Visit note: four-wheeled delivery robot kit

The customer is a small maker of teaching kits that sells to schools from a catalogue. It wants a desk-sized version of the robots that bring parcels along pavements, flag included, for pupils of 9 to 13 who are learning to program. It expects to sell 200 a year at about 100 dollars, controller included, and wants little money tied up before the first sale.

What it must do:
- Use the BBC micro:bit V2: board 51.6 x 42 x 1.6 mm, 11.65 mm deep over its parts, edge contacts at 1.27 mm. Pupils plug in USB with the board in place, and take it out without tools.
- Carry a 100 g parcel, up to 50 x 35 x 20 mm, under a lid that stays open by itself.
- Drive at 0.25 m/s, turn on the spot and climb a 10 degree ramp, loaded, for an hour per charge.
- Notice a wall from 5 cm to 2 m ahead.
- Stay within 120 mm wide and 150 mm long for the lanes of the street mat, 250 mm high for the shelf, and 400 g without parcel.

What it must stand:
- A child's hand: 50 N on the roof, 30 N against whatever looks ahead, 15 N on the lid.
- The flag brushed 50 mm aside.
- Dry rooms, 10 to 30 °C.

Schools want household-size rechargeable cells, charged outside the robot, and no lithium. As in IEC 62115, the cells are reached only with a tool, and the screws stay with their cover. No wire may be within reach. Pupils should see from the side which way each wheel turns. A teacher should be able to change a motor with ordinary hand tools.

The maker has a laser cutter, filament and resin printers, a small lathe and mill, a drill press and a soldering bench. It buys circuit boards, sheet metal, mouldings, rubber parts, wire, rod and hobby components from outside.

# The design

**What the classroom asks in newtons**

I size the drive for the limit: 400 g of robot and 100 g of parcel, so 4.9 N on four wheels, or 1.23 N each. The 10 degree ramp takes 4.9 x sin 10° = 0.85 N in all. A hand on the roof is ten times the loaded robot's weight, so hands size the structure and turning sizes the motors.

**Four driven wheels, because it must turn on the spot**

Two driven and two idle wheels would save two motors. But to spin, the idle pair must be dragged sideways, and the driven pair must hold against that with an equal side force. With equal loads and tyres that uses up all its grip, and none is left to turn the robot. Slick idle tyres would free it, but halve the grip on the ramp. A steered axle can't turn on the spot.

So all four wheels drive, and the robot skids round. The 96 mm track is wider than the 68 mm wheelbase, which helps. As an upper bound, take each tyre's sideways scrub at its full 1.23 N, for a friction of 1. Then it must push 1.23 x 34/48 = 0.87 N, or 0.026 N m on a 30 mm radius.

**A servo as motor, gearbox, driver and bearing**

Bare gearmotors need motor drivers on the circuit board. A continuous-rotation micro servo has its own and takes a signal straight from the micro:bit, which suits the price. It gives 0.04 N m lasting and 0.13 N m at stall. At stall a wheel could push 0.13/0.03 = 4.3 N, so the tyre slips first.

At 110 rpm a 60 mm tyre runs at 0.35 m/s. With the cells sagging to about 4.5 V that is 0.32 m/s, and the ramp takes about 5 per cent more.

The wheel hangs directly on the servo's output, its middle 6.5 mm outside the gear tower. A separate axle with bearings would be stronger, but costs width and parts. The price shows when a child leans right over one wheel: 50 N x 6.5 mm = 325 N mm on a 4.4 mm spline root with a 2 mm hole is about 41 MPa. Acetal yields near 60 MPa, but the servo's plastic bearing is unproven.

A 22 mm round horn centres each printed wheel. Two screws from behind hold it, so the outer face stays whole for four sunk petals that are meant to show the turning.

**Drives and cells side by side**

The servos lie on their sides, with their inner ends 15 mm from the centreline. That leaves 30 mm for a battery well, 29 mm over its walls, and the robot is 103.5 mm wide.

The well takes four AAA NiMH cells, two rows end to end. AA cells would run longer, but weigh about 27 g against 12 g; those 60 g would take the robot past 400 g. At 3.3 W and 4.8 V the robot draws 0.69 A, so 800 mAh lasts 1.16 h.

The hatch hangs 2.5 mm below the tub and its screw heads 2.4 mm more, which leaves 12.6 mm to the floor. The crest of the ramp rises only 34 x tan 5° = 3 mm between the axles.

**A skid under each end**

The roof's edge lies 15 mm beyond the axles, and a push there tips the robot: 50 x 15 = 750 N mm, against 4.9 x 34 = 167 N mm. A skid under each end of the tub catches it. Its lip reaches 40 mm beyond the axle and hangs 9 mm off the floor, so it touches at 14 degrees. It then bears 39.5 x cos 14° - 21 x sin 14° = 33 mm beyond the tyres' contact. The roof's edge has swung to 15 x cos 14° + 51.5 x sin 14° = 27 mm, so the push stays between wheels and skid. A skid level with the tub's floor would touch only at 28 degrees, with the edge already 8 mm past it.

At the foot of the ramp the slope rises to (40 - 2.6) x tan 10° = 6.6 mm under the lip, which clears it by 2.4 mm. The skid is 80 mm wide, for pushes at the roof's corners.

The lip takes up to 50 x 27/33 = 41 N. That bends the 3 mm plate, at the tub's end, with 41 x 22 = 900 N mm, or 7.5 MPa, and pulls on its two screws with about 100 N together. They bite into the feet of the servo clamps' posts. The skid is a piece of its own, printed top face down, since the tub prints on its floor.

**The controller through the roof**

Lying flat, the micro:bit and its edge socket would take about half the 98 mm roof, and the parcel needs the rest. Upright, it needs a slot 13 mm wide. A funnel and two grooves with 0.3 mm of play a side lead it into the socket. Its top edge stands 4.6 mm above the roof, with the USB socket free. The display and buttons are hidden inside; that is the cost.

**Eyes that get poked**

A common triangulating infrared sensor reads about 10 to 80 cm and misses both ends of the range. An ultrasonic module of the HC-SR04 pattern covers 2 cm to 4 m. Its cans stand 6 mm out of the front, where fingers find them.

A printed clip therefore backs the board with two fingers, 2.6 mm thick, that run in grooves of the body. With 30 N on one can, the nearer finger takes about 24 N.

**A bay whose open lid is a lever**

The bay is 60 mm wide, 44 mm long at its floor and 24 mm deep under the lid. The lid opens to 96 degrees and leans on the roof's rear edge, so its own weight keeps it open without a spring or latch.

That edge meets the lid only 3.3 mm from the hinge axis. A push of 15 N at the free edge, 48.5 mm out, presses there with 15 x 48.5/3.33 = 218 N and pulls on the pin with 203 N. Hence a pin of hard stainless wire, 2 mm across, with 3 mm in each wall, and a roof 6.5 mm thick behind the bay. Each end bears on the PLA with 102/(2 x 3) = 17 MPa.

**A flag on a springy stick**

The mast is 2 mm polycarbonate rod, 106.5 mm of it free. Pushed 50 mm aside, it strains by 3 x 50 x 1/106.5² = 1.3 per cent and springs back. Steel wire of that thickness would stay bent, since even spring wire yields below 1 per cent.

**Shells without moulds**

Moulds for two shells would cost more than a year or two of these sales could carry. A laser-cut box would need many small brackets for servos, sensor and board. Filament printing builds most of these into the shells for a little more print time, so the tub, body, lid, wheels and small pieces are PLA. I estimate nearly nine hours for the two shells, to be confirmed.

The process shapes them. The tub prints floor down, with one block of support in the battery well. In the body every wall starts at the lower edge and leans in at 45 degrees to carry the roof, so it needs no support. The mast's socket and the pin's right-hand bore are drilled afterwards. The tub's rim overlaps the body by 3 mm with 0.3 mm of play a side, and two screws from below hold them together.

**Power and leads**

The cells feed the servos directly, without a regulator, so speed falls as they empty. The small slide switch is rated 0.5 A, less than the robot draws, so it only works a transistor on the carrier board. A 2 A resettable fuse guards the supply.

The servo leads lie on the roof of the battery well, between fences. No lead crosses a moving joint or shows outside.

**Together and apart**

Inserts, trim bars, holder and switch go into the tub first, and the skids under it. Each servo, with horn, wheel and tyre already on, drops into its cradle on a foam pad and under a screwed clamp. Then come the leads and carrier. The body comes down with sensor and lid in it, and the sensor is plugged in through the bay before the cargo floor closes it. Cells, hatch, micro:bit, mast and flag follow.

To change a servo, take out the micro:bit and cargo floor, unplug the sensor, and undo two body screws and two clamp screws. The leads' tie must be cut and the carrier lifted too, since it covers the front servos and the rear ones' leads. The servo comes out with its wheel on, which is the price of the closed wheel face.

**Verdict on each target**

The model doesn't yet have the lead guard or the new lead run called for below, and its shells are still the ones not yet drop-tested or strengthened.

- Price: not costed. Printed shells, servos with built-in drivers and stock tyres and sensor serve it. Parts, labour and first stock must still be added up, though no mould ties up money.
- 200 a year: the two shells take 200 x 9 = 1800 printer hours, so the maker must confirm its printers' capacity.
- Micro:bit: USB reachable, met. Pulling the board out by 4.6 mm of edge: to be tested; if small fingers slip, it must stand higher.
- Parcel: met, 60 x 44 x 24 mm, or 22 mm over the floor's screw head.
- Lid stays open: met on level ground, 6 degrees past upright.
- Speed: met on paper, about 0.30 m/s on the ramp against 0.25.
- Turning and ramp: met for torque, 0.026 against 0.04 N m.
- One hour: met on paper, 1.16 h with fresh cells. Cells worn below 690 mAh miss it, so the loaded draw must be measured, and a larger capacity or a replacement age set.
- Sensing: met by the module's range; to be tested in the body.
- Size: met, 103.5 x 148 x 214.5 mm of 120 x 150 x 250.
- Mass: met on paper, with sparse infill in the thick prints. The pieces then add up to about 359 g, though my own budget was 300 g. The lead guard and any stronger shells must fit in the 41 g left, so a full set has to be weighed.
- 50 N on the roof: to be tested. Servo bearing, clamp and the 1 mm roof skin are the weak spots, and the micro:bit meets a flat hand first. A wheel under the full push pries its clamp up with 50 x 33/22 = 75 N, 10 mm outside the screws; the 2 mm clamp must be worked out for that, and thickened if it falls short. A push beyond the axles tips the robot 14 degrees onto a skid, which on paper holds it, since the skid bears 33 mm beyond the tyres' contact and the roof's edge swings to 27 mm.
- 30 N on an eye: to be tested, above all the module's solder joints. If they give, the clip must also back the board behind the cans.
- 15 N on the lid: met shut, 15 x 48/4 = 180 N mm or 5 MPa at the stripes, where PLA bears about 50; to be tested open.
- Flag: met on paper, 1.3 per cent strain, where polycarbonate yields near 6.
- Cells: met, two captive screws; the full standard is to be tested.
- Climate: met for the room, 30 °C against the 55 °C or so at which PLA softens. A hot car would soften PLA. How warm the servos make their cradles isn't shown, and must be measured over an hour's loaded drive.
- Wires: met with the micro:bit in place, as the gaps beside it are only about 6 mm. With it out, a finger through the roof slot can touch the sensor's lead, which misses the target. Before release, a printed guard must shut the lead off from the slot, and the lead's run has to be worked out anew so that the micro:bit's buttons still pass.
- Wheels seen turning: to be tested, since the petals have the wheel's colour. If pupils can't tell the direction, they need a contrasting paint.
- Motor change: met, with screwdriver, cutters and a new tie.

There are no wheel encoders, so distances are only timed. A fall from a desk is not designed for, yet the robot can drive off one, and a split shell could bare cells or sharp edges to a child. Before release, drops from desk height, loaded, have to show that the hatch holds and nothing sharp breaks out, or the shells must be made stronger.

design.py (build123d, millimetres) builds the pieces and their assembly, and ends with product, the parts list, where each made piece names the folder of its shop programs. Its other words: bodies: what moves as one, the first standing still; joins: how the copies of a body hold; joints: a tree, each at 0 in the pose drawn; holds_by: the pair that keeps a setting, or hand, or load; stops: copies that meet at the end of a range; rolls: how it runs on the floor; cables: drawn only; order: each copy with the way it comes from, and how far; show: about six seconds of the product at work; along: threaded on before the wire is fixed; in_place: wound, tied or threaded where it sits; carries: the load of its use; yearly: how many are made in a year; spec: the ratings, loads, sizes and flows of such a product; drives: what moves each axis; tools: tool points with their payload. Part 1 of 2:

FILE: design.py
"""Micro:bit version: printed shells on four servo-driven wheels. It drives toward -y; its left side is +x."""

from math import cos, radians, sin, tan

from build123d import *


# ---- Running gear
TYRE_D, WHEEL_W, DISC_D = 60, 7.5, 51
WHEELBASE, TRACK = 68, 96
AXLE_Y, AXLE_Z = WHEELBASE / 2, TYRE_D / 2
WHEEL_X = (TRACK - WHEEL_W) / 2  # inner face
BEAD_W, TREAD_W, SHOULDER_R, GROOVES, GROOVE_W, GROOVE_DEPTH, GROOVE_L = 7.2, 6.5, 0.8, 160, 0.6, 0.6, 4.6
RIM_LAND, RIM_GROOVE, TYRE_STRETCH = 1.25, 1.5, 0.6  # the tyre's rib lies in a groove of the rim
PETALS, PETAL_TIP, PETAL_AT, PETAL_R, PETAL_SWEEP = 4, 1.5, 16, 6.2, 200
DIMPLE_AT, DIMPLE_D, RELIEF = 18, 4.8, 1
WHEELS = {  # side, end, angle of the first petal
    "front left": (1, -1, 66),
    "front right": (-1, -1, 36),
    "rear left": (1, 1, 6),
    "rear right": (-1, 1, 36),
}

# ---- Printed fits
LAYER, PUSH, PLAY, LEAD_IN, MOUTH = 0.25, 0.2, 0.4, 0.5, 0.3
PILOT_20, PILOT_22, CLEAR_22, PILOT_29, CLEAR_29, CLEAR_M2, CLEAR_M3 = 1.6, 1.8, 2.5, 2.3, 3.3, 2.4, 3.4
SHORT_PILOT, LONG_PILOT, PILOT_29_DEPTH = 6, 8.5, 10.5
POST_W, HEAD_SEAT_D = 5.5, 4.6  # for the 2 and 2.2 mm screws

# ---- Tub
TUB_Z, TUB_W, TUB_L, TUB_H, TUB_R = 17.5, 85, 105, 29.5, 8
RIM = 3.2  # it centres the body, with 0.3 of play all round
TUB_WALL, FLOOR = 2.5, 1.5  # below the rim
TAB_W, TAB_H, TAB_R = 19, 6, 2
TRIM_W, TRIM_T, TRIM_PITCH, TRIM_Z, TRIM_SHORT, TRIM_LONG = 3, 3, 5.4, 32, 12.5, 15.5
TRIM_R, TRIM_SUNK, TRIM_GAP = 0.5, 1.25, 0.8  # each bar sits at the bottom of a longer recess
COLUMN_X, COLUMN_W, COLUMN_SHAFT, COLUMN_TOP = 34.5, 9.5, 6.2, 4  # body screws from below
PILLAR = 7  # the wall is filled across each corner, and the body stands on these four pillars

# ---- Body
BODY_Z, ROOF_Z, BODY_W, BODY_L, BODY_R = 44, 81.5, 78, 98, 6
BODY_H = ROOF_Z - BODY_Z
BODY_WALL, ROOF, BAY_WALL = 1.6, 1, 1.3
FRONT_VAULT, SIDE_VAULT, REAR_VAULT = 69.5, 70.5, 66.5  # from these heights the walls lean in at 45 degrees and carry the roof
VAULT_TOP = 75  # behind the micro:bit, a short flat bridge closes the vault
EYE_D, EYE_PITCH, EYE_Z = 16.5, 26, 63.5
SLOT_L, SLOT_W, SLOT_R, SLOT_Y = 59, 13, 4, -30.2  # passes the micro:bit V2, 11.65 deep over buttons and battery socket
FUNNEL_TOP, FUNNEL_FOOT, CARD_PLAY, CARD_LAP, CARD_CHEEK = 78, 70, 0.3, 1.4, 1.3  # guides of the micro:bit's edges
CARD_LEG_X, CARD_LEG = 29.2, 1.6  # each guide stands on a leg beside the edge socket
BAY_W, BAY_FRONT = 60, -18.5
LEDGE, BAY_HEEL, BAY_KNEE = 1.7, 27.2, 70  # a ledge for the lid; the rear wall comes forward below the hinge bar
CARGO_Z, CARGO_T, CARGO_SCREW_Y, CARGO_NOTCH = 53.5, 1.5, 23, 6  # the cargo floor lifts out, and the plugs lie under it
WINDOW_L, WINDOW_H = 11, 6  # passes the sensor's plug into the bay
LEAD_SLIT = 1.8  # opens the way of the sensor's lead downward, so that its plug needn't pass there
FLUTE_W, FLUTE_PITCH, FLUTE_SHORT, FLUTE_LONG, FLUTE_Y, FLUTE_Z, FLUTE_DEPTH = 3.2, 4.7, 11, 14, 19, 65, 1
BOSS_L, BOSS_H = 8, 13  # for the body screws

# ---- Lid
HINGE_Y, HINGE_DROP, LID_OPEN = 30.5, 3, 96
HINGE_Z = ROOF_Z - HINGE_DROP
BAY_REAR = HINGE_Y + HINGE_DROP * tan(radians(LID_OPEN / 2))  # the open lid leans on this edge
LID_W, LID_L, LID_T, BAR_D, BAR_BEVEL = BAY_W - 2 * PLAY, 48.5, 2.5, 5, 0.5
KNOB_D, KNOB_H, KNOB_R, KNOB_AT = 6, 4, 1, 44.5
STRIPE_W, STRIPE_PITCH, STRIPE_SHORT, STRIPE_LONG, STRIPE_AT, STRIPE_DEPTH = 6, 10, 23, 30, 23.5, 0.6
PIN_D, PIN_L, PIN_CHAMFER, PIN_BORE = 2, 66, 0.3, 2.1  # slid in from the right side
GRUB_D, GRUB_L, GRUB_TIP, GRUB_PITCH, GRUB_KEY = 2.5, 4, 1.5, 0.45, 1.3  # a set screw to ISO 4026 plugs the bore behind the pin, locked by the thread that it forms
GRUB_X, GRUB_SEAT_D = -PIN_L / 2 - PUSH - GRUB_L, 3  # its socket face, in a seat that is open to the outside

# ---- Mast and flag
MAST_X, MAST_Y, MAST_D, MAST_BOSS_D, MAST_BOSS_H = 32.5, 39, 2, 6.5, 4.5
MAST_SOCKET, MAST_BORE = 8, 2.05  # pushed in on a drop of glue
FLAG_Z, FLAG_H, FLAG_L, FLAG_T, FLAG_NOTCH, FLAG_HOIST = 192.5, 22, 18, 4, 5, 2.5
CHECK_W, CHECK_H, CHECK_BORDER, CHECK_DEPTH = 3.6, 5, 1, 0.5
CHECK_COLUMNS, CHECK_ROWS, CHECK_LAP = 5, 4, 0.3  # the sunk squares run together at their corners
FLAG_SOCKET, FLAG_BORE = 5, 2.1  # it ends below the first sunk square over it
MAST_Z = ROOF_Z + MAST_BOSS_H - MAST_SOCKET
MAST_L = FLAG_Z + FLAG_SOCKET - MAST_Z

# ---- FS90R micro servo, measured from the outer face of its flange
CASE_L, CASE_W, CASE_H, CASE_TOP, CASE_OFF = 23.2, 12.5, 22, 3.5, 5.7
FLANGE_L, FLANGE_T, FLANGE_PITCH, FLANGE_HOLE, FLANGE_X = 32.4, 2.5, 27.8, 2.1, 33.5
TOWER_D, TOWER_TOP, PINION_D, PINION_OFF = 11.8, 8, 5.5, 6.3
SPLINE_D, SPLINE_ROOT, SPLINE_TEETH, SPLINE_TOP = 4.8, 4.4, 21, 11.5
LEAD_DEPTH = 15
CASE_Y = AXLE_Y - CASE_OFF

# ---- A wheel centres on the rim of a round horn, and two screws from behind draw it flat against it
HORN_D, HORN_T, HORN_HUB, HORN_GAP, HORN_TOP, HORN_WEB = 22, 1.5, 7, 0.5, 12.75, 1
HORN_PITCH, HORN_HOLE, HORN_TURN = 18, 2.2, 52  # the screws stand between the petals
HORN_SCREW_ROOM, WHEEL_SCREW_L, WHEEL_PILOT = 1.75, 5.5, 4.5
POCKET = FLANGE_X + HORN_TOP - WHEEL_X

# ---- A servo drops into its cradle with the wheel on; a clamp is screwed flat on two posts, and a foam pad presses the case up against it
BED_PLAY = LAYER  # room for the case's tolerance, which the pad takes up
BED_Z, CLAMP_Z = AXLE_Z - CASE_W / 2 - BED_PLAY, AXLE_Z + CASE_W / 2
CLAMP_X, CLAMP_T = 26.5, 2
CLAMP_PITCH = CASE_L + 2 * PUSH + POST_W
BED_W, CHEEK_W = 2.5, 2.5  # a rib under each end of the case; two ribs of the wall that take the flange's thrust
PAD_W, PAD_L, PAD_H = 10, 20, 5
PAD_X = FLANGE_X - (FLANGE_T + BED_W + PAD_W) / 2  # on the tub's floor, against the outer rib

# ---- A skid under each end of the tub catches the robot when a hand tips it past an axle
SKID_W, SKID_END, SKID_T, SKID_DROP = 80, 74, 3, 8.5  # its lip clears the foot of a 10 degree ramp
SKID_SCREW_Y = CASE_Y + CLAMP_PITCH / 2  # its screws go up into the feet of the clamps' outer posts

# ---- Four AAA cells in a holder that is screwed into a well along the tub, open to the hatch
HOLDER_L, HOLDER_W, HOLDER_H, HOLDER_END, HOLDER_BACK, HOLDER_PITCH = 97, 25, 12.5, 1.8, 1.2, 56
CELL_D, CELL_L, CELL_X, CELL_PLAY, STUD = 10.3, 44.3, 5.8, 0.3, 0.6
HOLDER_TOP = 31
WELL_X, WELL_Y, WELL_WALL, WELL_ROOF, WELL_VENT = HOLDER_W / 2 + PLAY, HOLDER_L / 2 + PLAY, 1.6, 1.5, 6.5  # the holder's plug goes up through the vent
HATCH_T, HATCH_LAP, HATCH_RIM, HATCH_BEVEL, HATCH_SCREW_X, HATCH_EAR = 2.5, 3, 0.75, 2, 18.5, 10.5
HATCH_RIB_W, HATCH_RIB_H = 2, 1.75  # two ribs stiffen the hatch and keep the cells in their troughs
INSERT_D, INSERT_L = 4, 4
KEEPER_D, KEEPER_T, KEEPER_ROOM = 6.4, 0.5, 4  # a washer keeps each screw in the hatch; its room lets the screw back right out of the insert

# ---- The leads lie on the well's roof, between fences and under the carrier
FENCE_FRONT, FENCE_REAR = -40, -15
CLEAT_Y, CLEAT_L, CLEAT_TOP, CLEAT_BAR = 13, 7, 37, 3.5
TIE_W, TIE_T, TIE_HEAD = 1.8, 0.7, 3

# ---- Slide switch of the SS-12F15 pattern in the rear wall
SWITCH_Z, SWITCH_PITCH, SWITCH_KNOB, SWITCH_TRAVEL, SWITCH_DEPTH, SWITCH_LUG, LUG_PITCH = 37, 15, 3, 3, 6, 3.5, 3
SWITCH_SEAT = 0.5

# ---- Carrier board
CARRIER_Z, PCB_T, CARRIER_W, CARRIER_FRONT, CARRIER_REAR = 39, 1.6, 63, -49, 6
TONGUE_W, TONGUE_ROOT, WAIST_W, WAIST_FRONT, WAIST_REAR, ROW_W = 34, -40, 47, -17.5, -10, 58
CARRIER_TOP = CARRIER_Z + PCB_T
CARRIER_HOLES = [(-6.5, -46), (6.5, -46), (0, -19.5)]
SOCKET_L, SOCKET_W, SOCKET_H, SOCKET_FLOOR = 57, 8.5, 11, 3.5  # micro:bit edge socket, 2 x 40 at 1.27
ROW_Y, BATTERY_X, SWITCH_X = -2, 3.6, -4.3  # a row of side-entry sockets, open to the rear
SERVO_X = {name: side * (23.1 if end < 0 else 12.9) for name, (side, end, _) in WHEELS.items()}
SENSOR_X, SENSOR_Y = 16, -11  # the sensor's socket stands upright, and is reached through the cargo bay
JR_PINS, XH_PINS, PH2_PINS, PH4_PINS = (3, 2.54, 1.0), (2, 2.5, 1.0), (2, 2.0, 0.75), (4, 2.0, 0.75)  # count, pitch, hole: JR servo, JST XH, JST PH
JR_PLUG, JR_KEY, JR_PIN, JR_PLAY, JR_WALL = (7.9, 2.6, 14), 0.8, 0.64, 0.1, 0.8  # the plug's two bevelled edges are its key
JR_BACK, JR_BASE, JR_SHROUD = 1.5, 2.5, 10.5
JR_AXIS = JR_PLUG[1] / 2 + JR_PLAY + JR_WALL
XH_BODY, XH_BACK, XH_BASE, XH_H = (7.4, 5.75, 7), 2.2, 2, 7.7
PH2_BODY, PH4_BODY, PH_BACK, PH_BASE, PH_H = (5.9, 4.5, 6), (9.9, 4.5, 6), 0.25, 1.5, 6.8
SHROUD, SHROUD_OFF, TAIL, TAIL_W = 0.55, 0.5, 3.2, 0.5
GRIP = 0.04
CORE_D, WIRE_D, CORE_GAP = 1, 1.3, 0.1  # AWG 28 cores of the servo and sensor leads; AWG 24 of the battery and switch leads

# ---- BBC micro:bit V2
BIT_W, BIT_H, BIT_R, BIT_Y = 51.6, 42, 3, -30.7
BIT_BUTTON, BIT_JACK = 4.55, 5.5  # what stands out in front and behind
BIT_Z = CARRIER_TOP + SOCKET_FLOOR

# ---- Ultrasonic sensor of the HC-SR04 pattern
CAN_D, CAN_H, CAN_MOUTH, CAN_OUT = 16, 12, 13, 6
SONAR_L, SONAR_H = 45, 20
SONAR_Y = -BODY_L / 2 - CAN_OUT + CAN_H  # front of its board
MESH_PITCH, MESH_WIRE, MESH_AT = 0.8, 0.25, 11.2
CLIP_BAR_Z, CLIP_BAR, CLIP_FOOT, CLIP_L, CLIP_FINGER, CLIP_LAP, CLIP_LIP = 50, 3, 2, 68, 2.6, 3.25, 2
CLIP_SCREW_X, CLIP_SCREW_Y = 31, -43
SONAR_PLUG_DROP, SONAR_PLUG_X = 4, 1.5

BASE = (Align.CENTER, Align.CENTER, Align.MIN)
TOP = (Align.CENTER, Align.CENTER, Align.MAX)
SIDES = (1, -1)
FRONT, REAR, UP, DOWN = (0, -1, 0), (0, 1, 0), (0, 0, 1), (0, 0, -1)


def facing(origin, z_dir, x_dir=None):
    return Plane(origin, x_dir=x_dir, z_dir=z_dir).location


def led_in_hole(d, depth):
    """The room of a hole with a chamfered mouth, from z = 0 along +z."""
    with BuildPart() as hole:
        Cylinder(d / 2, depth, align=BASE)
        Cone(d / 2 + MOUTH, d / 2, MOUTH, align=BASE)
    return hole.part


def led_in_pocket(length, width, depth):
    """The room of a square pocket with a chamfered mouth, from z = 0 down."""
    with BuildPart() as pocket:
        Box(length, width, depth, align=TOP)
        with BuildSketch():
            Rectangle(length + 2 * LEAD_IN, width + 2 * LEAD_IN)
        extrude(amount=-LEAD_IN, taper=45)
    return pocket.part


def crossed_layers(span, d):
    """The room of two crossed layers that bridge a ceiling, at z = 0, round a hole."""
    with BuildPart() as layers:
        Box(span, d, LAYER, align=BASE)
        Box(d, d, 2 * LAYER, align=BASE)
    return layers.part


def three_bars(width, pitch, short, long):
    """The three upright round-ended bars that recur on front, sides and lid."""
    with BuildSketch() as bars:
        SlotOverall(long, width, rotation=90)
        with Locations((-pitch, 0), (pitch, 0)):
            SlotOverall(short, width, rotation=90)
    return bars.sketch


def spline_outline():
    """The 21 teeth of a micro servo's output."""
    step = 180 / SPLINE_TEETH
    radii = [SPLINE_D / 2, SPLINE_ROOT / 2] * SPLINE_TEETH
    with BuildSketch() as teeth:
        Polygon(*[(r * cos(radians(k * step)), r * sin(radians(k * step))) for k, r in enumerate(radii)], align=None)
    return teeth.sketch


def pin_row(pins):
    """Where a connector's pins stand along its own x."""
    count, pitch, _ = pins
    return [((k - (count - 1) / 2) * pitch, 0) for k in range(count)]


# ======== Made pieces


def make_tub():
    """Origin: middle of the underside."""
    inner_x, inner_y = TUB_W / 2 - TUB_WALL, TUB_L / 2 - TUB_WALL
    axle, seat, deck = AXLE_Z - TUB_Z, BODY_Z - TUB_Z, CARRIER_Z - TUB_Z
    well_top, duct, well_side = HOLDER_TOP - TUB_Z, HOLDER_TOP + WELL_ROOF - TUB_Z, WELL_X + WELL_WALL
    bed, post_top = BED_Z - TUB_Z, CLAMP_Z - TUB_Z
    with BuildPart() as room:  # below the body's seat; the walls lean in at 45 degrees to carry the rim
        with BuildSketch(Plane.XY.offset(FLOOR)) as plan:
            Rectangle(2 * inner_x, 2 * inner_y)
            chamfer(plan.vertices(), PILLAR)
        extrude(amount=seat - FLOOR)
        chamfer(room.edges().group_by(Axis.Z)[-1], RIM - TUB_WALL)

    with BuildPart() as tub:
        with BuildSketch():
            RectangleRounded(TUB_W, TUB_L, TUB_R)
        extrude(amount=TUB_H)
        chamfer(tub.edges().group_by(Axis.Z)[0], LEAD_IN)
        with BuildSketch(Plane.XY.offset(seat)):
            RectangleRounded(TUB_W - 2 * RIM, TUB_L - 2 * RIM, TUB_R - RIM)
        extrude(amount=TUB_H, mode=Mode.SUBTRACT)
        chamfer(tub.faces().sort_by(Axis.Z)[-1].inner_wires()[0].edges(), MOUTH)
        add(room.part, mode=Mode.SUBTRACT)

        # Front tab, and the recesses of the trim bars
        with BuildSketch(Plane.XZ.offset(TUB_L / 2)) as tab:
            with Locations((0, TUB_H + TAB_H / 2)):
                Rectangle(TAB_W, TAB_H)
            fillet(tab.vertices().group_by(Axis.Y)[-1], TAB_R)
        extrude(amount=MOUTH - RIM)
        front = Plane.XZ.offset(TUB_L / 2) * Pos(0, TRIM_Z - TUB_Z + TRIM_GAP / 2 - PUSH)
        extrude(front * three_bars(TRIM_W + PLAY, TRIM_PITCH, TRIM_SHORT + TRIM_GAP, TRIM_LONG + TRIM_GAP), -TRIM_SUNK, dir=(0, -1, 0), mode=Mode.SUBTRACT)

        # Servo cradles: a bed under each end of the case, a post and a cheek at each ear of the flange, and a notch in the wall for the gear tower and the clamp
        inboard, flange_x, slot = CLAMP_X - POST_W / 2, FLANGE_X - FLANGE_T / 2, FLANGE_T + 2 * PUSH
        pocket = CASE_L + 2 * PUSH
        for side, end, _ in WHEELS.values():
            case_y = end * CASE_Y
            with BuildSketch(Plane.XY.offset(FLOOR)):
                with Locations((side * (inboard + flange_x) / 2, case_y)):
                    Rectangle(flange_x - inboard, CLAMP_PITCH + POST_W)
                with Locations((side * (flange_x + inner_x) / 2, case_y)):
                    Rectangle(inner_x - flange_x, pocket + 2 * CHEEK_W)
                with Locations((side * (inboard + inner_x) / 2, case_y)):
                    Rectangle(inner_x - inboard, pocket, mode=Mode.SUBTRACT)
            extrude(amount=post_top - FLOOR)
            with Locations((side * (inner_x - LEAD_IN - CASE_H / 2), case_y, post_top)):
                add(led_in_pocket(CASE_H, pocket, post_top - bed), mode=Mode.SUBTRACT)
            with Locations((side * flange_x, case_y, post_top)):
                add(led_in_pocket(slot, CLAMP_PITCH + POST_W, post_top - bed), mode=Mode.SUBTRACT)
            with Locations((side * flange_x, case_y, FLOOR), (side * (well_side + BED_W / 2), case_y, FLOOR)):
                Box(BED_W, pocket, bed - FLOOR, align=BASE)
            with Locations((side * CLAMP_X, end * SKID_SCREW_Y, 0)):  # for the skid, from below
                add(led_in_hole(PILOT_22, LONG_PILOT), mode=Mode.SUBTRACT)
            with Locations(*[facing((side * CLAMP_X, case_y + k * CLAMP_PITCH / 2, post_top), DOWN) for k in SIDES]):
                add(led_in_hole(PILOT_22, LONG_PILOT), mode=Mode.SUBTRACT)
            with BuildSketch(Plane.YZ.offset(side * TUB_W / 2)):
                with Locations((end * AXLE_Y, axle + TUB_H / 2)):
                    SlotCenterToCenter(TUB_H, TOWER_D + 2 * PUSH, rotation=90)
                with Locations((end * (AXLE_Y - PINION_OFF / 2), axle + TUB_H / 2)):
                    RectangleRounded(PINION_OFF + PINION_D + 2 * PLAY, TUB_H + PINION_D + 2 * PLAY, PINION_D / 2)
            extrude(amount=-side * RIM, mode=Mode.SUBTRACT)
            with Locations((side * inner_x, case_y, TUB_H)):
                add(led_in_pocket(2 * RIM, pocket, TUB_H - post_top), mode=Mode.SUBTRACT)

        # Columns of the body's two screws, each with a shaft for the screw's head and the driver
        for side in SIDES:
            inside = COLUMN_X - COLUMN_W / 2
            with Locations((side * (inside + inner_x) / 2, 0, FLOOR)):
                Box(inner_x - inside, COLUMN_W, seat - FLOOR, align=BASE)
            with Locations(facing((side * COLUMN_X, 0, 0), DOWN, (1, 0, 0))):
                add(led_in_pocket(COLUMN_SHAFT, COLUMN_SHAFT, seat - COLUMN_TOP), mode=Mode.SUBTRACT)
            with Locations((side * COLUMN_X, 0, seat - COLUMN_TOP)):
                Cylinder(CLEAR_29 / 2, COLUMN_TOP, align=BASE, mode=Mode.SUBTRACT)
                add(crossed_layers(COLUMN_SHAFT, CLEAR_29), mode=Mode.SUBTRACT)

        # Battery well, open to the hatch; its roof ties the tub's halves together and takes the holder's screws
        with Locations((0, 0, FLOOR)):
            Box(2 * well_side, 2 * inner_y, duct - FLOOR, align=BASE)
        with Locations(*[(0, k * HOLDER_PITCH / 2, well_top) for k in SIDES]):
            Box(POST_W, POST_W, SHORT_PILOT + 1, align=BASE)
            add(led_in_hole(PILOT_22, SHORT_PILOT), mode=Mode.SUBTRACT)
        with Locations(facing((0, 0, 0), DOWN, (1, 0, 0))):
            add(led_in_pocket(2 * WELL_X, 2 * WELL_Y, well_top), mode=Mode.SUBTRACT)
        with Locations((0, WELL_Y - WELL_VENT / 2, well_top)):
            Box(2 * WELL_X, WELL_VENT, WELL_ROOF, align=BASE, mode=Mode.SUBTRACT)

        # Bosses of the hatch: room for a screw's washer, then the insert
        with Locations(*[(k * HATCH_SCREW_X, 0, 0) for k in SIDES]):
            with Locations((0, 0, FLOOR)):
                Box(HATCH_EAR, HATCH_EAR, KEEPER_ROOM + INSERT_L + 3 - FLOOR, align=BASE)
            Cylinder(KEEPER_D / 2 + MOUTH, KEEPER_ROOM, align=BASE, mode=Mode.SUBTRACT)
            Cylinder(INSERT_D / 2, KEEPER_ROOM + INSERT_L + 2, align=BASE, mode=Mode.SUBTRACT)
            with Locations((0, 0, KEEPER_ROOM)):
                add(crossed_layers(KEEPER_D, INSERT_D), mode=Mode.SUBTRACT)

        # Fences of the leads, on which the carrier rests too, and a cleat for each tie
        for side in SIDES:
            with Locations((side * (WELL_X + WELL_WALL / 2), (FENCE_FRONT + FENCE_REAR) / 2, duct)):
                Box(WELL_WALL, FENCE_REAR - FENCE_FRONT, deck - duct, align=BASE)
            with Locations((side * (WELL_X + WELL_WALL / 2), CLEAT_Y, duct)):
                Box(WELL_WALL, CLEAT_L, CLEAT_TOP - TUB_Z - duct, align=BASE)
                Box(WELL_WALL, TIE_W + 2 * PLAY, CLEAT_TOP - CLEAT_BAR - TUB_Z - duct, align=BASE, mode=Mode.SUBTRACT)

        # Posts of the carrier; the front pair runs into the wall
        with Locations(*[(x, y, duct) for x, y in CARRIER_HOLES]):
            Box(POST_W, POST_W, deck - duct, align=BASE)
        with Locations(*[(x, -inner_y, duct) for x, _ in CARRIER_HOLES[:2]]):
            Box(POST_W, TUB_WALL, deck - duct, align=(Align.CENTER, Align.MIN, Align.MIN))
        with Locations(*[facing((x, y, deck), DOWN) for x, y in CARRIER_HOLES]):
            add(led_in_hole(PILOT_22, SHORT_PILOT), mode=Mode.SUBTRACT)

        # Window and screw holes of the switch
        with BuildSketch(Plane.XZ.offset(-TUB_L / 2)):
            with Locations((0, SWITCH_Z - TUB_Z)):
                Rectangle(SWITCH_KNOB + SWITCH_TRAVEL + 2 * PLAY, SWITCH_KNOB + 2 * PLAY)
                with GridLocations(SWITCH_PITCH, 0, 2, 1):
                    Circle(CLEAR_M2 / 2)
        extrude(amount=TUB_WALL, mode=Mode.SUBTRACT)
        with Locations(*[facing((k * SWITCH_PITCH / 2, TUB_L / 2, SWITCH_Z - TUB_Z), FRONT) for k in SIDES]):
            Cylinder(HEAD_SEAT_D / 2, SWITCH_SEAT, align=BASE, mode=Mode.SUBTRACT)
    return tub.part


def card_guide():
    """The block in the body's left side whose groove takes an edge of the micro:bit. It stands on a leg beside the edge socket, with a way for the sensor's lead"""
    wall, leg, tip = BODY_W / 2 - BODY_WALL, CARD_LEG_X, BIT_W / 2 - CARD_LAP
    socket_top, gable = CARRIER_TOP + SOCKET_H + LEAD_IN - BODY_Z, (wall - leg - CARD_LEG) / 2
    web, way_top, crown = PCB_T / 2 + CARD_PLAY + CARD_CHEEK, EYE_Z - 1 - BODY_Z, VAULT_TOP - BODY_Z
    front, flare, rear = SONAR_Y + PCB_T + CLIP_FINGER + CLIP_LIP, SLOT_Y + SLOT_W / 2 + 3, BAY_FRONT + LEDGE
    with BuildPart() as guide:
        with BuildSketch(Plane.XZ):
            Polygon((leg, 0), (leg + CARD_LEG, 0), (leg + CARD_LEG, way_top), (wall - gable, way_top + gable), (wall, way_top), (wall, BODY_H), (tip, BODY_H),
                    (tip, socket_top + leg - tip), (leg, socket_top), align=None)
        extrude(amount=BODY_L / 2)
        with BuildSketch(Plane.YZ):
            Polygon((front, 0), (BIT_Y + web, 0), (BIT_Y + web, crown - flare + BIT_Y + web), (flare, crown), (rear, crown), (rear, BODY_H), (front, BODY_H),
                    (front, way_top), (BIT_Y - web, way_top), (BIT_Y - web, socket_top), (front, socket_top), align=None)
        extrude(amount=wall, mode=Mode.INTERSECT)
    return guide.part


def card_way():
    """The room of the micro:bit in the body: the slot in the roof, a funnel below it, and the grooves down to the edge socket."""
    groove = BIT_W + 2 * CARD_PLAY, PCB_T + 2 * CARD_PLAY
    with BuildPart() as way:
        with BuildSketch(Plane.XY.offset(FUNNEL_FOOT - BODY_Z)):
            with Locations((0, BIT_Y)):
                Rectangle(*groove)
        with BuildSketch(Plane.XY.offset(FUNNEL_TOP - BODY_Z)):
            with Locations((0, SLOT_Y)):
                Rectangle(SLOT_L + PUSH, SLOT_W + PUSH)
        loft()
        extrude(way.faces().sort_by(Axis.Z)[-1], ROOF_Z - FUNNEL_TOP)
        with BuildSketch():
            with Locations((0, SLOT_Y)):
                RectangleRounded(SLOT_L, SLOT_W, SLOT_R)
        extrude(amount=BODY_H, mode=Mode.INTERSECT)
        with Locations((0, BIT_Y)):
            Box(*groove, FUNNEL_FOOT - BODY_Z, align=BASE)
    return way.part


def make_body():
    """Origin: middle of the lower edge. Every wall stands on that edge and the roof is vaulted, so it is printed without supports."""
    ceiling, eye, hinge = BODY_H - ROOF, EYE_Z - BODY_Z, HINGE_Z - BODY_Z
    inner_x, inner_y = BODY_W / 2 - BODY_WALL, BODY_L / 2 - BODY_WALL
    toe, knee, ledge, cargo = BAY_FRONT + LEDGE, BAY_KNEE - BODY_Z, BODY_H - LID_T, CARGO_Z - BODY_Z
    with BuildPart() as room:
        with BuildSketch():
            RectangleRounded(2 * inner_x, 2 * inner_y, BODY_R - BODY_WALL)
        extrude(amount=ceiling)
        # The vault, whose haunches take the hinge pin and the mast
        at_side, at_front, at_rear, crown = [z - BODY_Z for z in (SIDE_VAULT, FRONT_VAULT, REAR_VAULT, VAULT_TOP)]
        bulkhead = toe - BODY_WALL
        with BuildSketch(Plane.XZ):
            Polygon((0, 0), (inner_x, 0), (inner_x, at_side), (inner_x - ceiling + at_side, ceiling), (0, ceiling), align=None)
            mirror(about=Plane.YZ)
        extrude(amount=BODY_L / 2, both=True, mode=Mode.INTERSECT)
        with BuildSketch(Plane.YZ):
            Polygon((-inner_y, 0), (inner_y, 0), (inner_y, at_rear), (inner_y - crown + at_rear, crown), (bulkhead, crown), (bulkhead - ceiling + crown, ceiling),
                    (ceiling - at_front - inner_y, ceiling), (-inner_y, at_front), align=None)
        extrude(amount=BODY_W / 2, both=True, mode=Mode.INTERSECT)
        # What stands in the room: the bay's walls, screw bosses, the micro:bit's guides and the pads behind the flutes
        with BuildSketch(Plane.YZ):
            Polygon((bulkhead, 0), (BAY_HEEL + BODY_WALL, 0), (BAY_HEEL + BODY_WALL, cargo + CARGO_T), (BAY_REAR + BODY_WALL, knee), (BAY_REAR + BODY_WALL, crown), (bulkhead, crown), align=None)
        extrude(amount=BAY_W / 2 + BAY_WALL, both=True, mode=Mode.SUBTRACT)
        Box(BODY_W, BOSS_L, BOSS_H, align=BASE, mode=Mode.SUBTRACT)
        guide = card_guide()
        add([guide, mirror(guide, about=Plane.YZ, mode=Mode.PRIVATE)], mode=Mode.SUBTRACT)
        with Locations(*[(k * inner_x, FLUTE_Y, 0) for k in SIDES]):
            Box(FLUTE_DEPTH, 4 * FLUTE_PITCH, BODY_H, align=BASE, mode=Mode.SUBTRACT)
        # Two blocks with a shoulder for the sensor's board and a groove for a finger of its clip
        with BuildSketch():
            shoulder, edge, groove = SONAR_L / 2 - CLIP_LAP, SONAR_L / 2 + PLAY, SONAR_L / 2 + CLIP_LAP + PLAY
            front, rear = SONAR_Y + PCB_T - PUSH, SONAR_Y + PCB_T + CLIP_FINGER + PUSH
            back = CARD_LEG_X + CARD_LEG
            Polygon((shoulder, -inner_y), (back, -inner_y), (back, rear + CLIP_LIP), (edge, rear + CLIP_LIP), (edge, rear), (groove, rear),
                    (groove, front), (edge, front), (edge, SONAR_Y), (shoulder, SONAR_Y), align=None)
            mirror(about=Plane.YZ)
        extrude(amount=BODY_H, mode=Mode.SUBTRACT)
        with Locations(*[(k * (edge + groove) / 2, (front + rear) / 2, eye + SONAR_H / 2 + LEAD_IN) for k in SIDES]):
            Box(groove - edge, rear - front, BODY_H, align=BASE, mode=Mode.SUBTRACT)
        with Locations(*[(k * (groove + inner_x) / 2, (rear + CLIP_LIP - inner_y) / 2) for k in SIDES]):  # beside each block, a boss for the clip's screw and the vault's crown
            Box(inner_x - groove, rear + CLIP_LIP + inner_y, LONG_PILOT + 1, align=BASE, mode=Mode.SUBTRACT)
            with Locations((0, 0, crown)):
                Box(inner_x - groove, rear + CLIP_LIP + inner_y, BODY_H, align=BASE, mode=Mode.SUBTRACT)
        with Locations(*[facing((k * EYE_PITCH / 2, SONAR_Y, eye), FRONT) for k in SIDES]):
            Cylinder(EYE_D / 2 + PLAY, inner_y + SONAR_Y, align=BASE)

    with BuildPart() as body:
        Box(BODY_W, BODY_L, BODY_H, align=BASE)
        fillet(body.edges().filter_by(lambda e: e.center().Z > 0), BODY_R)
        add(room.part, mode=Mode.SUBTRACT)
        with BuildSketch(Plane.YZ):
            Polygon((toe + LEDGE, 0), (BAY_HEEL - LEDGE, 0), (BAY_HEEL - LEDGE, cargo), (BAY_HEEL, cargo), (BAY_HEEL, cargo + CARGO_T), (BAY_REAR, knee), (BAY_REAR, BODY_H),
                    (BAY_FRONT, BODY_H), (BAY_FRONT, ledge), (toe, ledge), (toe, cargo), (toe + LEDGE, cargo), align=None)
        extrude(amount=BAY_W / 2, both=True, mode=Mode.SUBTRACT)

        # Under the cargo floor: the post of its screw, and the window of the sensor's lead
        with BuildSketch():
            with Locations((0, (CARGO_SCREW_Y + BAY_HEEL - LEDGE) / 2)):
                SlotCenterToCenter(BAY_HEEL - LEDGE - CARGO_SCREW_Y, POST_W, rotation=90)
        extrude(amount=cargo)
        with Locations((SENSOR_X, toe, cargo)):
            Box(WINDOW_L, 2 * LEDGE, WINDOW_H, align=TOP, mode=Mode.SUBTRACT)

        # A slit in the left guide's leg, through which the sensor's lead is laid in from below
        with Locations((CARD_LEG_X + CARD_LEG / 2, rear + CLIP_LIP + LEAD_SLIT / 2)):
            Box(CARD_LEG, LEAD_SLIT, eye - SONAR_PLUG_DROP, align=BASE, mode=Mode.SUBTRACT)

        # Slot of the micro:bit, eyes, and three flutes in each side
        add(card_way(), mode=Mode.SUBTRACT)
        with Locations(*[facing((k * EYE_PITCH / 2, -inner_y, eye), FRONT) for k in SIDES]):
            add(led_in_hole(EYE_D, BODY_WALL), mode=Mode.SUBTRACT)
        for side in SIDES:
            flank = Plane.YZ.offset(side * BODY_W / 2) * Pos(FLUTE_Y, FLUTE_Z - BODY_Z)
            extrude(flank * three_bars(FLUTE_W, FLUTE_PITCH, FLUTE_SHORT, FLUTE_LONG), FLUTE_DEPTH, dir=(-side, 0, 0), mode=Mode.SUBTRACT)

        # Mast boss
        with Locations(facing((MAST_X, MAST_Y, BODY_H + MAST_BOSS_H), DOWN)):
            Cylinder(MAST_BOSS_D / 2, MAST_SOCKET, align=BASE)
            add(led_in_hole(MAST_BORE, MAST_SOCKET), mode=Mode.SUBTRACT)

        # Hinge pin: a blind hole on the left, and on the right a bore through the wall with the set screw's seat at its mouth
        with Locations(facing((BAY_W / 2, HINGE_Y, hinge), (1, 0, 0))):
            Cylinder(PIN_BORE / 2, BODY_W, align=TOP, mode=Mode.SUBTRACT)
            add(led_in_hole(PIN_D + PLAY, (PIN_L - BAY_W) / 2 + PUSH), mode=Mode.SUBTRACT)
        with Locations(facing((GRUB_X, HINGE_Y, hinge), (-1, 0, 0))):
            Cylinder(GRUB_SEAT_D / 2, BODY_R, align=BASE, mode=Mode.SUBTRACT)

        # Pilot holes
        with Locations(*[(k * COLUMN_X, 0, 0) for k in SIDES]):
            add(led_in_hole(PILOT_29, PILOT_29_DEPTH), mode=Mode.SUBTRACT)
        with Locations(*[(k * CLIP_SCREW_X, CLIP_SCREW_Y, 0) for k in SIDES]):
            add(led_in_hole(PILOT_22, LONG_PILOT), mode=Mode.SUBTRACT)
        with Locations(facing((0, CARGO_SCREW_Y, cargo), DOWN)):
            add(led_in_hole(PILOT_22, SHORT_PILOT), mode=Mode.SUBTRACT)
    return body.part


def make_cargo_floor():
    """Lies on the bay's two ledges, over the plugs; a notch in front takes a fingernail. Origin: on the underside, at the robot's centre"""
    toe = BAY_FRONT + LEDGE
    with BuildPart() as floor:
        with BuildSketch():
            with Locations((0, (toe + BAY_HEEL) / 2)):
                RectangleRounded(BAY_W - 2 * MOUTH, BAY_HEEL - toe - 2 * MOUTH, 1)
        extrude(amount=CARGO_T)
        chamfer(floor.edges().group_by(Axis.Z)[0], MOUTH)
        with Locations((0, toe)):
            Box(CARGO_NOTCH, 2 * LEDGE, CARGO_T, align=BASE, mode=Mode.SUBTRACT)
        with Locations((0, CARGO_SCREW_Y)):
            Cylinder(CLEAR_22 / 2, CARGO_T, align=BASE, mode=Mode.SUBTRACT)
    return floor.part


def make_lid():
    """Lying shut. Origin: middle of the hinge axis."""
    with BuildPart() as lid:
        Cylinder(BAR_D / 2, LID_W, rotation=(0, 90, 0))
        chamfer(lid.edges().filter_by(GeomType.CIRCLE), BAR_BEVEL)
        with BuildSketch(Plane.YZ):
            with Locations((-LID_L / 2, HINGE_DROP - LID_T / 2)):
                Rectangle(LID_L, LID_T)
            with BuildLine():  # the heel closes the gap to the roof
                CenterArc((0, 0), HINGE_DROP, 0, 90)
                Polyline((0, HINGE_DROP), (0, 0), (HINGE_DROP, 0))
            make_face()
        extrude(amount=LID_W / 2, both=True)
        with Locations(Plane.YZ.offset(-LID_W / 2)):
            add(led_in_hole(PIN_D + PLAY, LID_W), mode=Mode.SUBTRACT)
        top = Plane.XY.offset(HINGE_DROP)
        extrude(top * Pos(0, -STRIPE_AT) * three_bars(STRIPE_W, STRIPE_PITCH, STRIPE_SHORT, STRIPE_LONG), -STRIPE_DEPTH, dir=(0, 0, 1), mode=Mode.SUBTRACT)
        with Locations((0, -KNOB_AT, HINGE_DROP)):
            Cylinder(KNOB_D / 2, KNOB_H, align=BASE)
        fillet(lid.edges().group_by(Axis.Z)[-1], KNOB_R)
    return lid.part


def make_hinge_pin():
    with BuildPart() as pin:
        Cylinder(PIN_D / 2, PIN_L, align=BASE)
        chamfer(pin.edges().filter_by(GeomType.CIRCLE), PIN_CHAMFER)
    return pin.part


def rim_profile(radius, width):
    """The rim's section from the inner face to the outer, with the groove that takes the tyre's rib."""
    root = radius - RIM_GROOVE
    half = [(radius, (WHEEL_W - width) / 2), (radius, RIM_LAND), (root, RIM_LAND + RIM_GROOVE)]
    return half + [(r, WHEEL_W - z) for r, z in half[::-1]]


def make_wheel():
    """Origin: middle of the inner face; z points outward."""
    with BuildSketch() as petal:
        with BuildLine():
            crown = CenterArc((PETAL_AT, 0), PETAL_R, -PETAL_SWEEP / 2, PETAL_SWEEP)
            TangentArc(crown @ 1, (PETAL_TIP, 0), tangent=crown % 1)
            TangentArc(crown @ 0, (PETAL_TIP, 0), tangent=-(crown % 0))
        make_face()
    with BuildPart() as wheel:
        with BuildSketch(Plane.XZ):
            Polygon((0, 0), *rim_profile(DISC_D / 2, WHEEL_W), (0, WHEEL_W), align=None)
        revolve(axis=Axis.Z)
        chamfer(wheel.edges().group_by(Axis.Z)[0], LEAD_IN)  # the tyre is stretched on over this edge
        with BuildSketch(Plane.XY.offset(WHEEL_W)):
            with PolarLocations(0, PETALS):
                add(petal.sketch)
            with PolarLocations(DIMPLE_AT, PETALS, start_angle=180 / PETALS):
                Circle(DIMPLE_D / 2)
        extrude(amount=-RELIEF, mode=Mode.SUBTRACT)
        # Seat of the horn, room for the head of its centre screw, and two blind pilots
        add(led_in_hole(HORN_D + PUSH, POCKET), mode=Mode.SUBTRACT)
        with Locations((0, 0, POCKET)):
            Cylinder(HEAD_SEAT_D / 2, HORN_SCREW_ROOM, align=BASE, mode=Mode.SUBTRACT)
            with PolarLocations(HORN_PITCH / 2, 2, start_angle=HORN_TURN):
                add(led_in_hole(PILOT_20, WHEEL_PILOT), mode=Mode.SUBTRACT)
    return wheel.part


def trim_bar(length):
    """Origin: middle of the glued face."""
    with BuildPart() as bar:
        with BuildSketch():
            SlotOverall(length, TRIM_W, rotation=90)
        extrude(amount=TRIM_T)
        fillet(bar.edges().group_by(Axis.Z)[-1], TRIM_R)
    return bar.part


def make_short_trim_bar():
    return trim_bar(TRIM_SHORT)


def make_long_trim_bar():
    return trim_bar(TRIM_LONG)


def make_mast():
    with BuildPart() as mast:
        Cylinder(MAST_D / 2, MAST_L, align=BASE)
    return mast.part


def make_flag():
    """Origin: mouth of the socket; x along the fly, y up the mast."""
    fly = FLAG_L - FLAG_HOIST
    with BuildSketch() as outline:
        Polygon((-FLAG_HOIST, 0), (fly, 0), (fly - FLAG_NOTCH, FLAG_H / 2), (fly, FLAG_H), (-FLAG_HOIST, FLAG_H), align=None)
    with BuildSketch() as checks:  # sunk alike in both faces
        corner = Vector(CHECK_BORDER - FLAG_HOIST + CHECK_W / 2, CHECK_BORDER + CHECK_H / 2)
        with Locations(*[corner + Vector(column * CHECK_W, row * CHECK_H) for column in range(CHECK_COLUMNS) for row in range(CHECK_ROWS) if (column + row) % 2]):
            Rectangle(CHECK_W + CHECK_LAP, CHECK_H + CHECK_LAP)
        with Locations((CHECK_BORDER - FLAG_HOIST, CHECK_BORDER)):  # a border on three sides; the squares run out at the swallowtail
            Rectangle(FLAG_L, FLAG_H - 2 * CHECK_BORDER, align=Align.MIN, mode=Mode.INTERSECT)
    with BuildPart() as flag:
        extrude(outline.sketch, FLAG_T / 2, both=True)
        for side in SIDES:
            extrude(Pos(0, 0, side * FLAG_T / 2) * checks.sketch, CHECK_DEPTH, dir=(0, 0, -side), mode=Mode.SUBTRACT)
        with Locations(Plane.ZX):
            add(led_in_hole(FLAG_BORE, FLAG_SOCKET), mode=Mode.SUBTRACT)
    return flag.part


def make_servo_clamp():
    """Holds a servo down on its pad, and its upstand closes the notch in the tub's wall. Origin: on the underside, between the screws; x points outward"""
    reach = TUB_W / 2 - CLAMP_X
    with BuildPart() as clamp:
        with BuildSketch():
            SlotCenterToCenter(CLAMP_PITCH, POST_W, rotation=90)
            with Locations(((reach - POST_W / 2) / 2, 0)):
                Rectangle(reach + POST_W / 2, CASE_L)
            with GridLocations(0, CLAMP_PITCH, 1, 2):
                Circle(CLEAR_22 / 2, mode=Mode.SUBTRACT)
        extrude(amount=CLAMP_T)
        with Locations((reach - RIM / 2, 0)):
            Box(RIM, CASE_L, TUB_Z + TUB_H - CLAMP_Z, align=BASE)
        chamfer(clamp.edges().group_by(Axis.Z)[-1].sort_by(Axis.X)[0], MOUTH)  # the rim's lead-in runs on
    return clamp.part


def make_sensor_clip():
    """Two fingers slide up the body's grooves and keep the sensor's board on its shoulders. Origin: level with the body's lower edge, in the plane of the board's back"""
    back = SONAR_Y + PCB_T
    front, inside = -BODY_L / 2 + BODY_WALL + PUSH - back, SONAR_L / 2 - CLIP_LAP
    with BuildPart() as clip:
        with BuildSketch():
            with Locations(*[(k * (inside + CLIP_L / 2) / 2, (front + CLIP_FINGER) / 2) for k in SIDES]):
                Rectangle(CLIP_L / 2 - inside, CLIP_FINGER - front)
            with Locations(*[(k * CLIP_SCREW_X, CLIP_SCREW_Y - back) for k in SIDES]):
                Circle(CLEAR_22 / 2, mode=Mode.SUBTRACT)
        extrude(amount=-CLIP_FOOT)
        with Locations(*[(k * SONAR_L / 2, CLIP_FINGER / 2, 0) for k in SIDES]):
            Box(2 * CLIP_LAP, CLIP_FINGER, EYE_Z + SONAR_H / 2 - LEAD_IN - BODY_Z, align=BASE)
        chamfer(clip.edges().group_by(Axis.Z)[-1].group_by(Axis.Y)[0], LEAD_IN)
        # A shelf joins the fingers, under the board and above the carrier's capacitors
        with Locations((0, (CLIP_FINGER - PCB_T + PUSH) / 2, 0)):
            Box(SONAR_L, CLIP_FINGER + PCB_T - PUSH, CLIP_BAR_Z + CLIP_BAR - BODY_Z, align=BASE)
        with Locations((0, (front + CLIP_FINGER) / 2, 0)):
            Box(2 * (inside - PUSH), CLIP_FINGER - front, CLIP_BAR_Z + CLIP_BAR - BODY_Z, align=BASE)
        with BuildSketch(Plane.XZ):
            RectangleRounded(2 * (inside - CLIP_FOOT), 2 * (CLIP_BAR_Z - BODY_Z), CLIP_FOOT)
        extrude(amount=front, both=True, mode=Mode.SUBTRACT)
    return clip.part


def make_hatch():
    """Closes the battery well from below, centred by its rim. Origin: middle of the face that meets the tub"""
    length = 2 * (WELL_Y - PUSH)
    with BuildPart() as hatch:
        Box(2 * (WELL_X + HATCH_LAP), length, HATCH_T, align=TOP)
        chamfer(hatch.edges().group_by(Axis.Z)[0].filter_by(Axis.X), HATCH_BEVEL)
        with BuildSketch():
            SlotCenterToCenter(2 * HATCH_SCREW_X, HATCH_EAR)
        extrude(amount=-HATCH_T)
        with GridLocations(2 * HATCH_SCREW_X, 0, 2, 1):
            Hole(CLEAR_M3 / 2)
        Box(2 * (WELL_X - PUSH), length, HATCH_RIM, align=BASE)
        chamfer(hatch.edges().group_by(Axis.Z)[-1], MOUTH)
        with Locations((0, 0, FLOOR - HATCH_T)):
            Box(2 * (WELL_X - PUSH - WELL_WALL), length - 2 * HATCH_LAP, HATCH_T, align=BASE, mode=Mode.SUBTRACT)
            with GridLocations(2 * CELL_X, 0, 2, 1):
                Box(HATCH_RIB_W, length - 2 * HATCH_LAP, HATCH_T - FLOOR + HATCH_RIB_H, align=BASE)
    return hatch.part


def make_skid():
    """A plate with a lip along its outer end, printed top face down. Origin: in the top face, at the robot's centre; y points to the end that it guards"""
    inside = SKID_SCREW_Y - POST_W
    with BuildPart() as skid:
        with BuildSketch():
            with Locations((0, (inside + SKID_END) / 2)):
                RectangleRounded(SKID_W, SKID_END - inside, TAB_R)
            with Locations((0, inside)):  # room for the hatch
                Rectangle(2 * (WELL_X + HATCH_LAP + PLAY), 2 * (WELL_Y + PLAY - inside), mode=Mode.SUBTRACT)
            with Locations(*[(k * CLAMP_X, SKID_SCREW_Y) for k in SIDES]):
                Circle(CLEAR_22 / 2, mode=Mode.SUBTRACT)
        extrude(amount=-SKID_DROP)
        with Locations((0, SKID_END - SKID_T, -SKID_T)):
            Box(TUB_W, SKID_END, SKID_DROP, align=(Align.CENTER, Align.MAX, Align.MAX), mode=Mode.SUBTRACT)
        chamfer(skid.edges().group_by(Axis.Z)[0], LEAD_IN)
    return skid.part


CARRIER_HALF = [(TONGUE_W / 2, CARRIER_FRONT), (TONGUE_W / 2, TONGUE_ROOT - 1), (TONGUE_W / 2 + 1, TONGUE_ROOT), (CARRIER_W / 2, TONGUE_ROOT), (CARRIER_W / 2, WAIST_FRONT),
                (WAIST_W / 2 + 1, WAIST_FRONT), (WAIST_W / 2, WAIST_FRONT + 1), (WAIST_W / 2, WAIST_REAR - 1), (WAIST_W / 2 + 1, WAIST_REAR), (ROW_W / 2, WAIST_REAR), (ROW_W / 2, CARRIER_REAR)]
CARRIER_OUTLINE = CARRIER_HALF + [(-x, y) for x, y in CARRIER_HALF[::-1]]
CONNECTORS = [*[(x, ROW_Y, JR_PINS) for x in SERVO_X.values()], (BATTERY_X, ROW_Y, XH_PINS), (SWITCH_X, ROW_Y, PH2_PINS), (SENSOR_X, SENSOR_Y, PH4_PINS)]


def make_carrier_board():
    """The bare board; its front corners and its waist clear the screws of the front clamps. Origin: on the underside, at the robot's centre"""
    with BuildPart() as board:
        with BuildSketch():
            Polygon(*CARRIER_OUTLINE, align=None)
            with Locations(*CARRIER_HOLES):
                Circle(CLEAR_22 / 2, mode=Mode.SUBTRACT)
            for x, y, pins in CONNECTORS:
                with Locations(*[(x + along, y) for along, _ in pin_row(pins)]):
                    Circle(pins[2] / 2, mode=Mode.SUBTRACT)
        extrude(amount=PCB_T)
    return board.part


# ======== Bought pieces


def make_tyre():
    """The stock tyre of a 60 mm micro servo wheel; same origin as the wheel. Its bore is over 2% small, so that it grips the rim; it is drawn as sold, not stretched"""
    with BuildPart() as tyre:
        with BuildSketch(Plane.XZ) as section:
            Polygon((TYRE_D / 2, (WHEEL_W - TREAD_W) / 2), (TYRE_D / 2, (WHEEL_W + TREAD_W) / 2), *rim_profile(DISC_D / 2 - TYRE_STRETCH, BEAD_W)[::-1], align=None)
            fillet(section.vertices().group_by(Axis.X)[-1], SHOULDER_R)
        revolve(axis=Axis.Z)
        with Locations((0, 0, WHEEL_W / 2)):
            with PolarLocations(TYRE_D / 2, GROOVES, start_angle=180 / GROOVES):
                Box(2 * GROOVE_DEPTH, GROOVE_W, GROOVE_L, mode=Mode.SUBTRACT)
    return tyre.part

def make_servo_case():
    """Origin: on the output axis, in the flange's outer face; the case reaches toward +x."""
    with BuildPart() as case:
        with Locations((CASE_OFF, 0, CASE_TOP)):
            Box(CASE_L, CASE_W, CASE_H, align=TOP)
        fillet(case.edges().filter_by(Axis.Z), 0.6)
        with BuildSketch():
            with Locations((CASE_OFF, 0)):
                RectangleRounded(FLANGE_L, CASE_W, 0.6)
                with GridLocations(FLANGE_PITCH, 0, 2, 1):
                    Circle(FLANGE_HOLE / 2, mode=Mode.SUBTRACT)
        extrude(amount=-FLANGE_T)
        with BuildSketch(Plane.XY.offset(CASE_TOP)):
            Circle(TOWER_D / 2 - 0.05)
            with Locations((PINION_OFF / 2, 0)):
                SlotCenterToCenter(PINION_OFF, PINION_D)
        extrude(amount=TOWER_TOP - CASE_TOP)
        with Locations((0, 0, TOWER_TOP)):
            Cylinder(SPLINE_D / 2 + 0.05, 6, align=TOP, mode=Mode.SUBTRACT)
        with Locations((CASE_OFF - CASE_L / 2, 0, -LEAD_DEPTH)):
            Box(1, 4.4, 2)  # where the lead leaves
    return case.part


def make_servo_output():
    with BuildPart() as output:
        with Locations((0, 0, TOWER_TOP)):
            Cylinder(SPLINE_D / 2, 5.95, align=TOP)
        extrude(Pos(0, 0, TOWER_TOP) * spline_outline(), SPLINE_TOP - TOWER_TOP, dir=(0, 0, 1))
        with Locations((0, 0, SPLINE_TOP)):
            Hole(1, 5)
    return output.part


def make_servo_horn():
    with BuildPart() as horn:
        with Locations((0, 0, HORN_TOP)):
            Cylinder(HORN_D / 2, HORN_T, align=TOP)
            Cylinder(HORN_HUB / 2, HORN_TOP - TOWER_TOP - HORN_GAP, align=TOP)
            CounterBoreHole(CLEAR_M2 / 2, HEAD_SEAT_D / 2, HORN_TOP - SPLINE_TOP - HORN_WEB)
            with PolarLocations(HORN_PITCH / 2, 4):
                Hole(HORN_HOLE / 2)
        extrude(Pos(0, 0, TOWER_TOP) * spline_outline(), SPLINE_TOP - TOWER_TOP, dir=(0, 0, 1), mode=Mode.SUBTRACT)
    return horn.part


def make_servo_pad():
    """Origin: middle of the adhesive face. It is sold 8 thick, and is drawn squeezed, a little into the case that it presses"""
    with BuildPart() as pad:
        Box(PAD_W, PAD_L, PAD_H, align=BASE)
    return pad.part


def make_microbit():
    """Origin: middle of the edge with the contacts; y up, the display toward +z."""
    with BuildPart() as bit:
        with BuildSketch() as outline:
            Rectangle(BIT_W, BIT_H, align=(Align.CENTER, Align.MIN))
            fillet(outline.vertices().group_by(Axis.Y)[-1], BIT_R)
            with Locations(*[(x, 8.5) for x in (-21.6, -11.4, 0, 11.4, 21.6)]):
                Circle(2, mode=Mode.SUBTRACT)
            with Locations(*[(k * 3.5, BIT_H - 1.8) for k in SIDES]):
                SlotOverall(1.3, 0.7, rotation=90, mode=Mode.SUBTRACT)
            with Locations(*[(k * 2.4, BIT_H - 4.4) for k in SIDES]):
                Circle(0.4, mode=Mode.SUBTRACT)
        extrude(amount=PCB_T / 2, both=True)
        with Locations((0, 22, PCB_T / 2)):
            with GridLocations(4, 4, 5, 5):
                Box(0.8, 1.6, 0.6, align=BASE)  # display
            with GridLocations(40, 0, 2, 1):
                Box(6, 6, 3.2, align=BASE)  # buttons A and B
                Cylinder(1.7, BIT_BUTTON, align=BASE)
        with Locations((0, 21, -PCB_T / 2)):
            Box(10, 10, 3, align=TOP)  # speaker
            with Locations((14, 5), (-15, 2)):
                Box(7, 7, 1, align=TOP)  # processors
        with Locations((-9, BIT_H - 3.2, -PCB_T / 2)):
            Box(6, 6, 3, align=TOP)  # reset button
    return bit.part


def make_microbit_usb():
    with BuildPart() as usb:
        with BuildSketch(Plane.XZ.offset(-BIT_H - 1.1)):
            with Locations((0, -PCB_T / 2 - 1.3)):
                RectangleRounded(7.6, 2.6, 0.7)
        extrude(amount=5.6)
        with Locations((0, BIT_H, -PCB_T / 2 - 1.3)):
            Box(6.6, 7, 1.8, mode=Mode.SUBTRACT)
    return usb.part


def make_microbit_jack():
    with BuildPart() as jack:
        with Locations((-16.8, BIT_H - 3, -(PCB_T + BIT_JACK) / 2)):
            Box(7.6, 6, BIT_JACK)
            with Locations((0, 1.5, 0)):
                Box(5, 6, BIT_JACK - 1.4, mode=Mode.SUBTRACT)
            with Locations((0, 2, -BIT_JACK / 2)):
                Box(2.4, 4, 2, mode=Mode.SUBTRACT)
    return jack.part


def make_sonar_board():
    """Origin: middle of the front face; the cans point along +z."""
    with BuildPart() as board:
        with BuildSketch():
            RectangleRounded(SONAR_L, SONAR_H, 0.5)
            with GridLocations(41, 16.5, 2, 2):
                Circle(0.9, mode=Mode.SUBTRACT)
        extrude(amount=-PCB_T)
        with Locations((-12, 2, -PCB_T), (12, 4.5, -PCB_T), (0, 6, -PCB_T)):
            Box(9, 4, 1.5, align=TOP)
        with Locations((SONAR_PLUG_X, -SONAR_PLUG_DROP, -PCB_T)):  # side-entry JST PH socket
            Box(6, 9.9, 4.8, align=TOP)
            with Locations((PH_BASE, 0, -2.4)):
                Box(6, 8.8, 3.4, mode=Mode.SUBTRACT)
    return board.part


def make_sonar_can():
    with BuildPart() as can:
        Cylinder(CAN_D / 2, CAN_H, align=BASE)
        fillet(can.edges().group_by(Axis.Z)[-1], 0.4)
        with Locations((0, 0, 1)):
            Cylinder(CAN_MOUTH / 2, CAN_H, align=BASE, mode=Mode.SUBTRACT)
            Cylinder(1.5, 3.5, align=BASE)
        with Locations((0, 0, 4.5)):
            Cone(1.5, 4, 2, align=BASE)  # the transducer's horn
    return can.part


def make_sonar_mesh():
    """The black gauze in a can's mouth, on its liner."""
    with BuildPart() as mesh:
        with BuildSketch(Plane.XY.offset(MESH_AT)):
            with GridLocations(MESH_PITCH, 0, 15, 1):
                Rectangle(MESH_WIRE, CAN_D)
            with GridLocations(0, MESH_PITCH, 1, 15):
                Rectangle(CAN_D, MESH_WIRE)
            Circle(CAN_MOUTH / 2 - 0.1, mode=Mode.INTERSECT)
        extrude(amount=MESH_WIRE)
        with BuildSketch(Plane.XY.offset(1)):
            Circle(CAN_MOUTH / 2)
            Circle(CAN_MOUTH / 2 - 0.4, mode=Mode.SUBTRACT)
        extrude(amount=MESH_AT + MESH_WIRE - 1)
    return mesh.part


def make_edge_socket():
    with BuildPart() as socket:
        Box(SOCKET_L, SOCKET_W, SOCKET_H, align=BASE)
        with Locations((0, 0, SOCKET_FLOOR)):
            Box(BIT_W + PUSH, PCB_T - GRIP, SOCKET_H, align=BASE, mode=Mode.SUBTRACT)
        chamfer(socket.faces().sort_by(Axis.Z)[-1].inner_wires()[0].edges(), 0.8)
    return socket.part


def jr_outline(grow=0.0):
    """The section of a JR servo plug, with its two bevelled edges."""
    with BuildSketch() as section:
        Rectangle(JR_PLUG[0] + 2 * grow, JR_PLUG[1] + 2 * grow)
        chamfer(section.vertices().group_by(Axis.Y)[-1], JR_KEY)
    return section.sketch


def bent_tails(pins, height, back):
    """The pins of a side-entry socket: down through the board, and back along +y into its housing."""
    with BuildPart() as tails:
        with Locations(*[(x, 0, height + TAIL_W / 2) for x, _ in pin_row(pins)]):
            Box(TAIL_W, TAIL_W, TAIL + height + TAIL_W / 2, align=TOP)
            Box(TAIL_W, back + TAIL_W, TAIL_W, align=(Align.CENTER, Align.MIN, Align.MAX))
    return tails.part


def make_servo_header():
    """Its shroud has the plug's bevels, so the plug goes in one way only. Origin: on the board, at the middle pin; the mouth faces +y."""
    seat = Plane((0, JR_BACK + JR_BASE, JR_AXIS), x_dir=(-1, 0, 0), z_dir=REAR)
    with BuildPart() as header:
        with Locations((0, JR_BACK + JR_SHROUD / 2)):
            Box(JR_PLUG[0] + 2 * (JR_PLAY + JR_WALL), JR_SHROUD, 2 * JR_AXIS, align=BASE)
        extrude(seat * jr_outline(JR_PLAY), JR_SHROUD, dir=REAR, mode=Mode.SUBTRACT)
        chamfer(header.faces().sort_by(Axis.Y)[-1].inner_wires()[0].edges(), MOUTH)
        with Locations(seat), Locations(*pin_row(JR_PINS)):
            Box(JR_PIN, JR_PIN, 6, align=BASE)
        add(bent_tails(JR_PINS, JR_AXIS, JR_BACK))
    return header.part


def make_servo_plug():
    with BuildPart() as plug:
        extrude(jr_outline(), JR_PLUG[2], dir=UP)
        with Locations(*pin_row(JR_PINS)):
            Box(JR_PIN - GRIP, JR_PIN - GRIP, 8, align=BASE, mode=Mode.SUBTRACT)
    return plug.part


def side_entry_header(pins, length, height, depth, back, base):
    """A JST header that lies on the board. Origin: on the board, between the pins; the mouth faces +y."""
    lying = (Align.CENTER, Align.MIN, Align.CENTER)
    with BuildPart() as header:
        with Locations((0, back, height / 2)):
            Box(length, depth, height, align=lying)
            with Locations((0, base)):
                Box(length - 2 * SHROUD, depth, height - 2 * SHROUD, align=lying, mode=Mode.SUBTRACT)
        add(bent_tails(pins, height / 2, back))
    return header.part
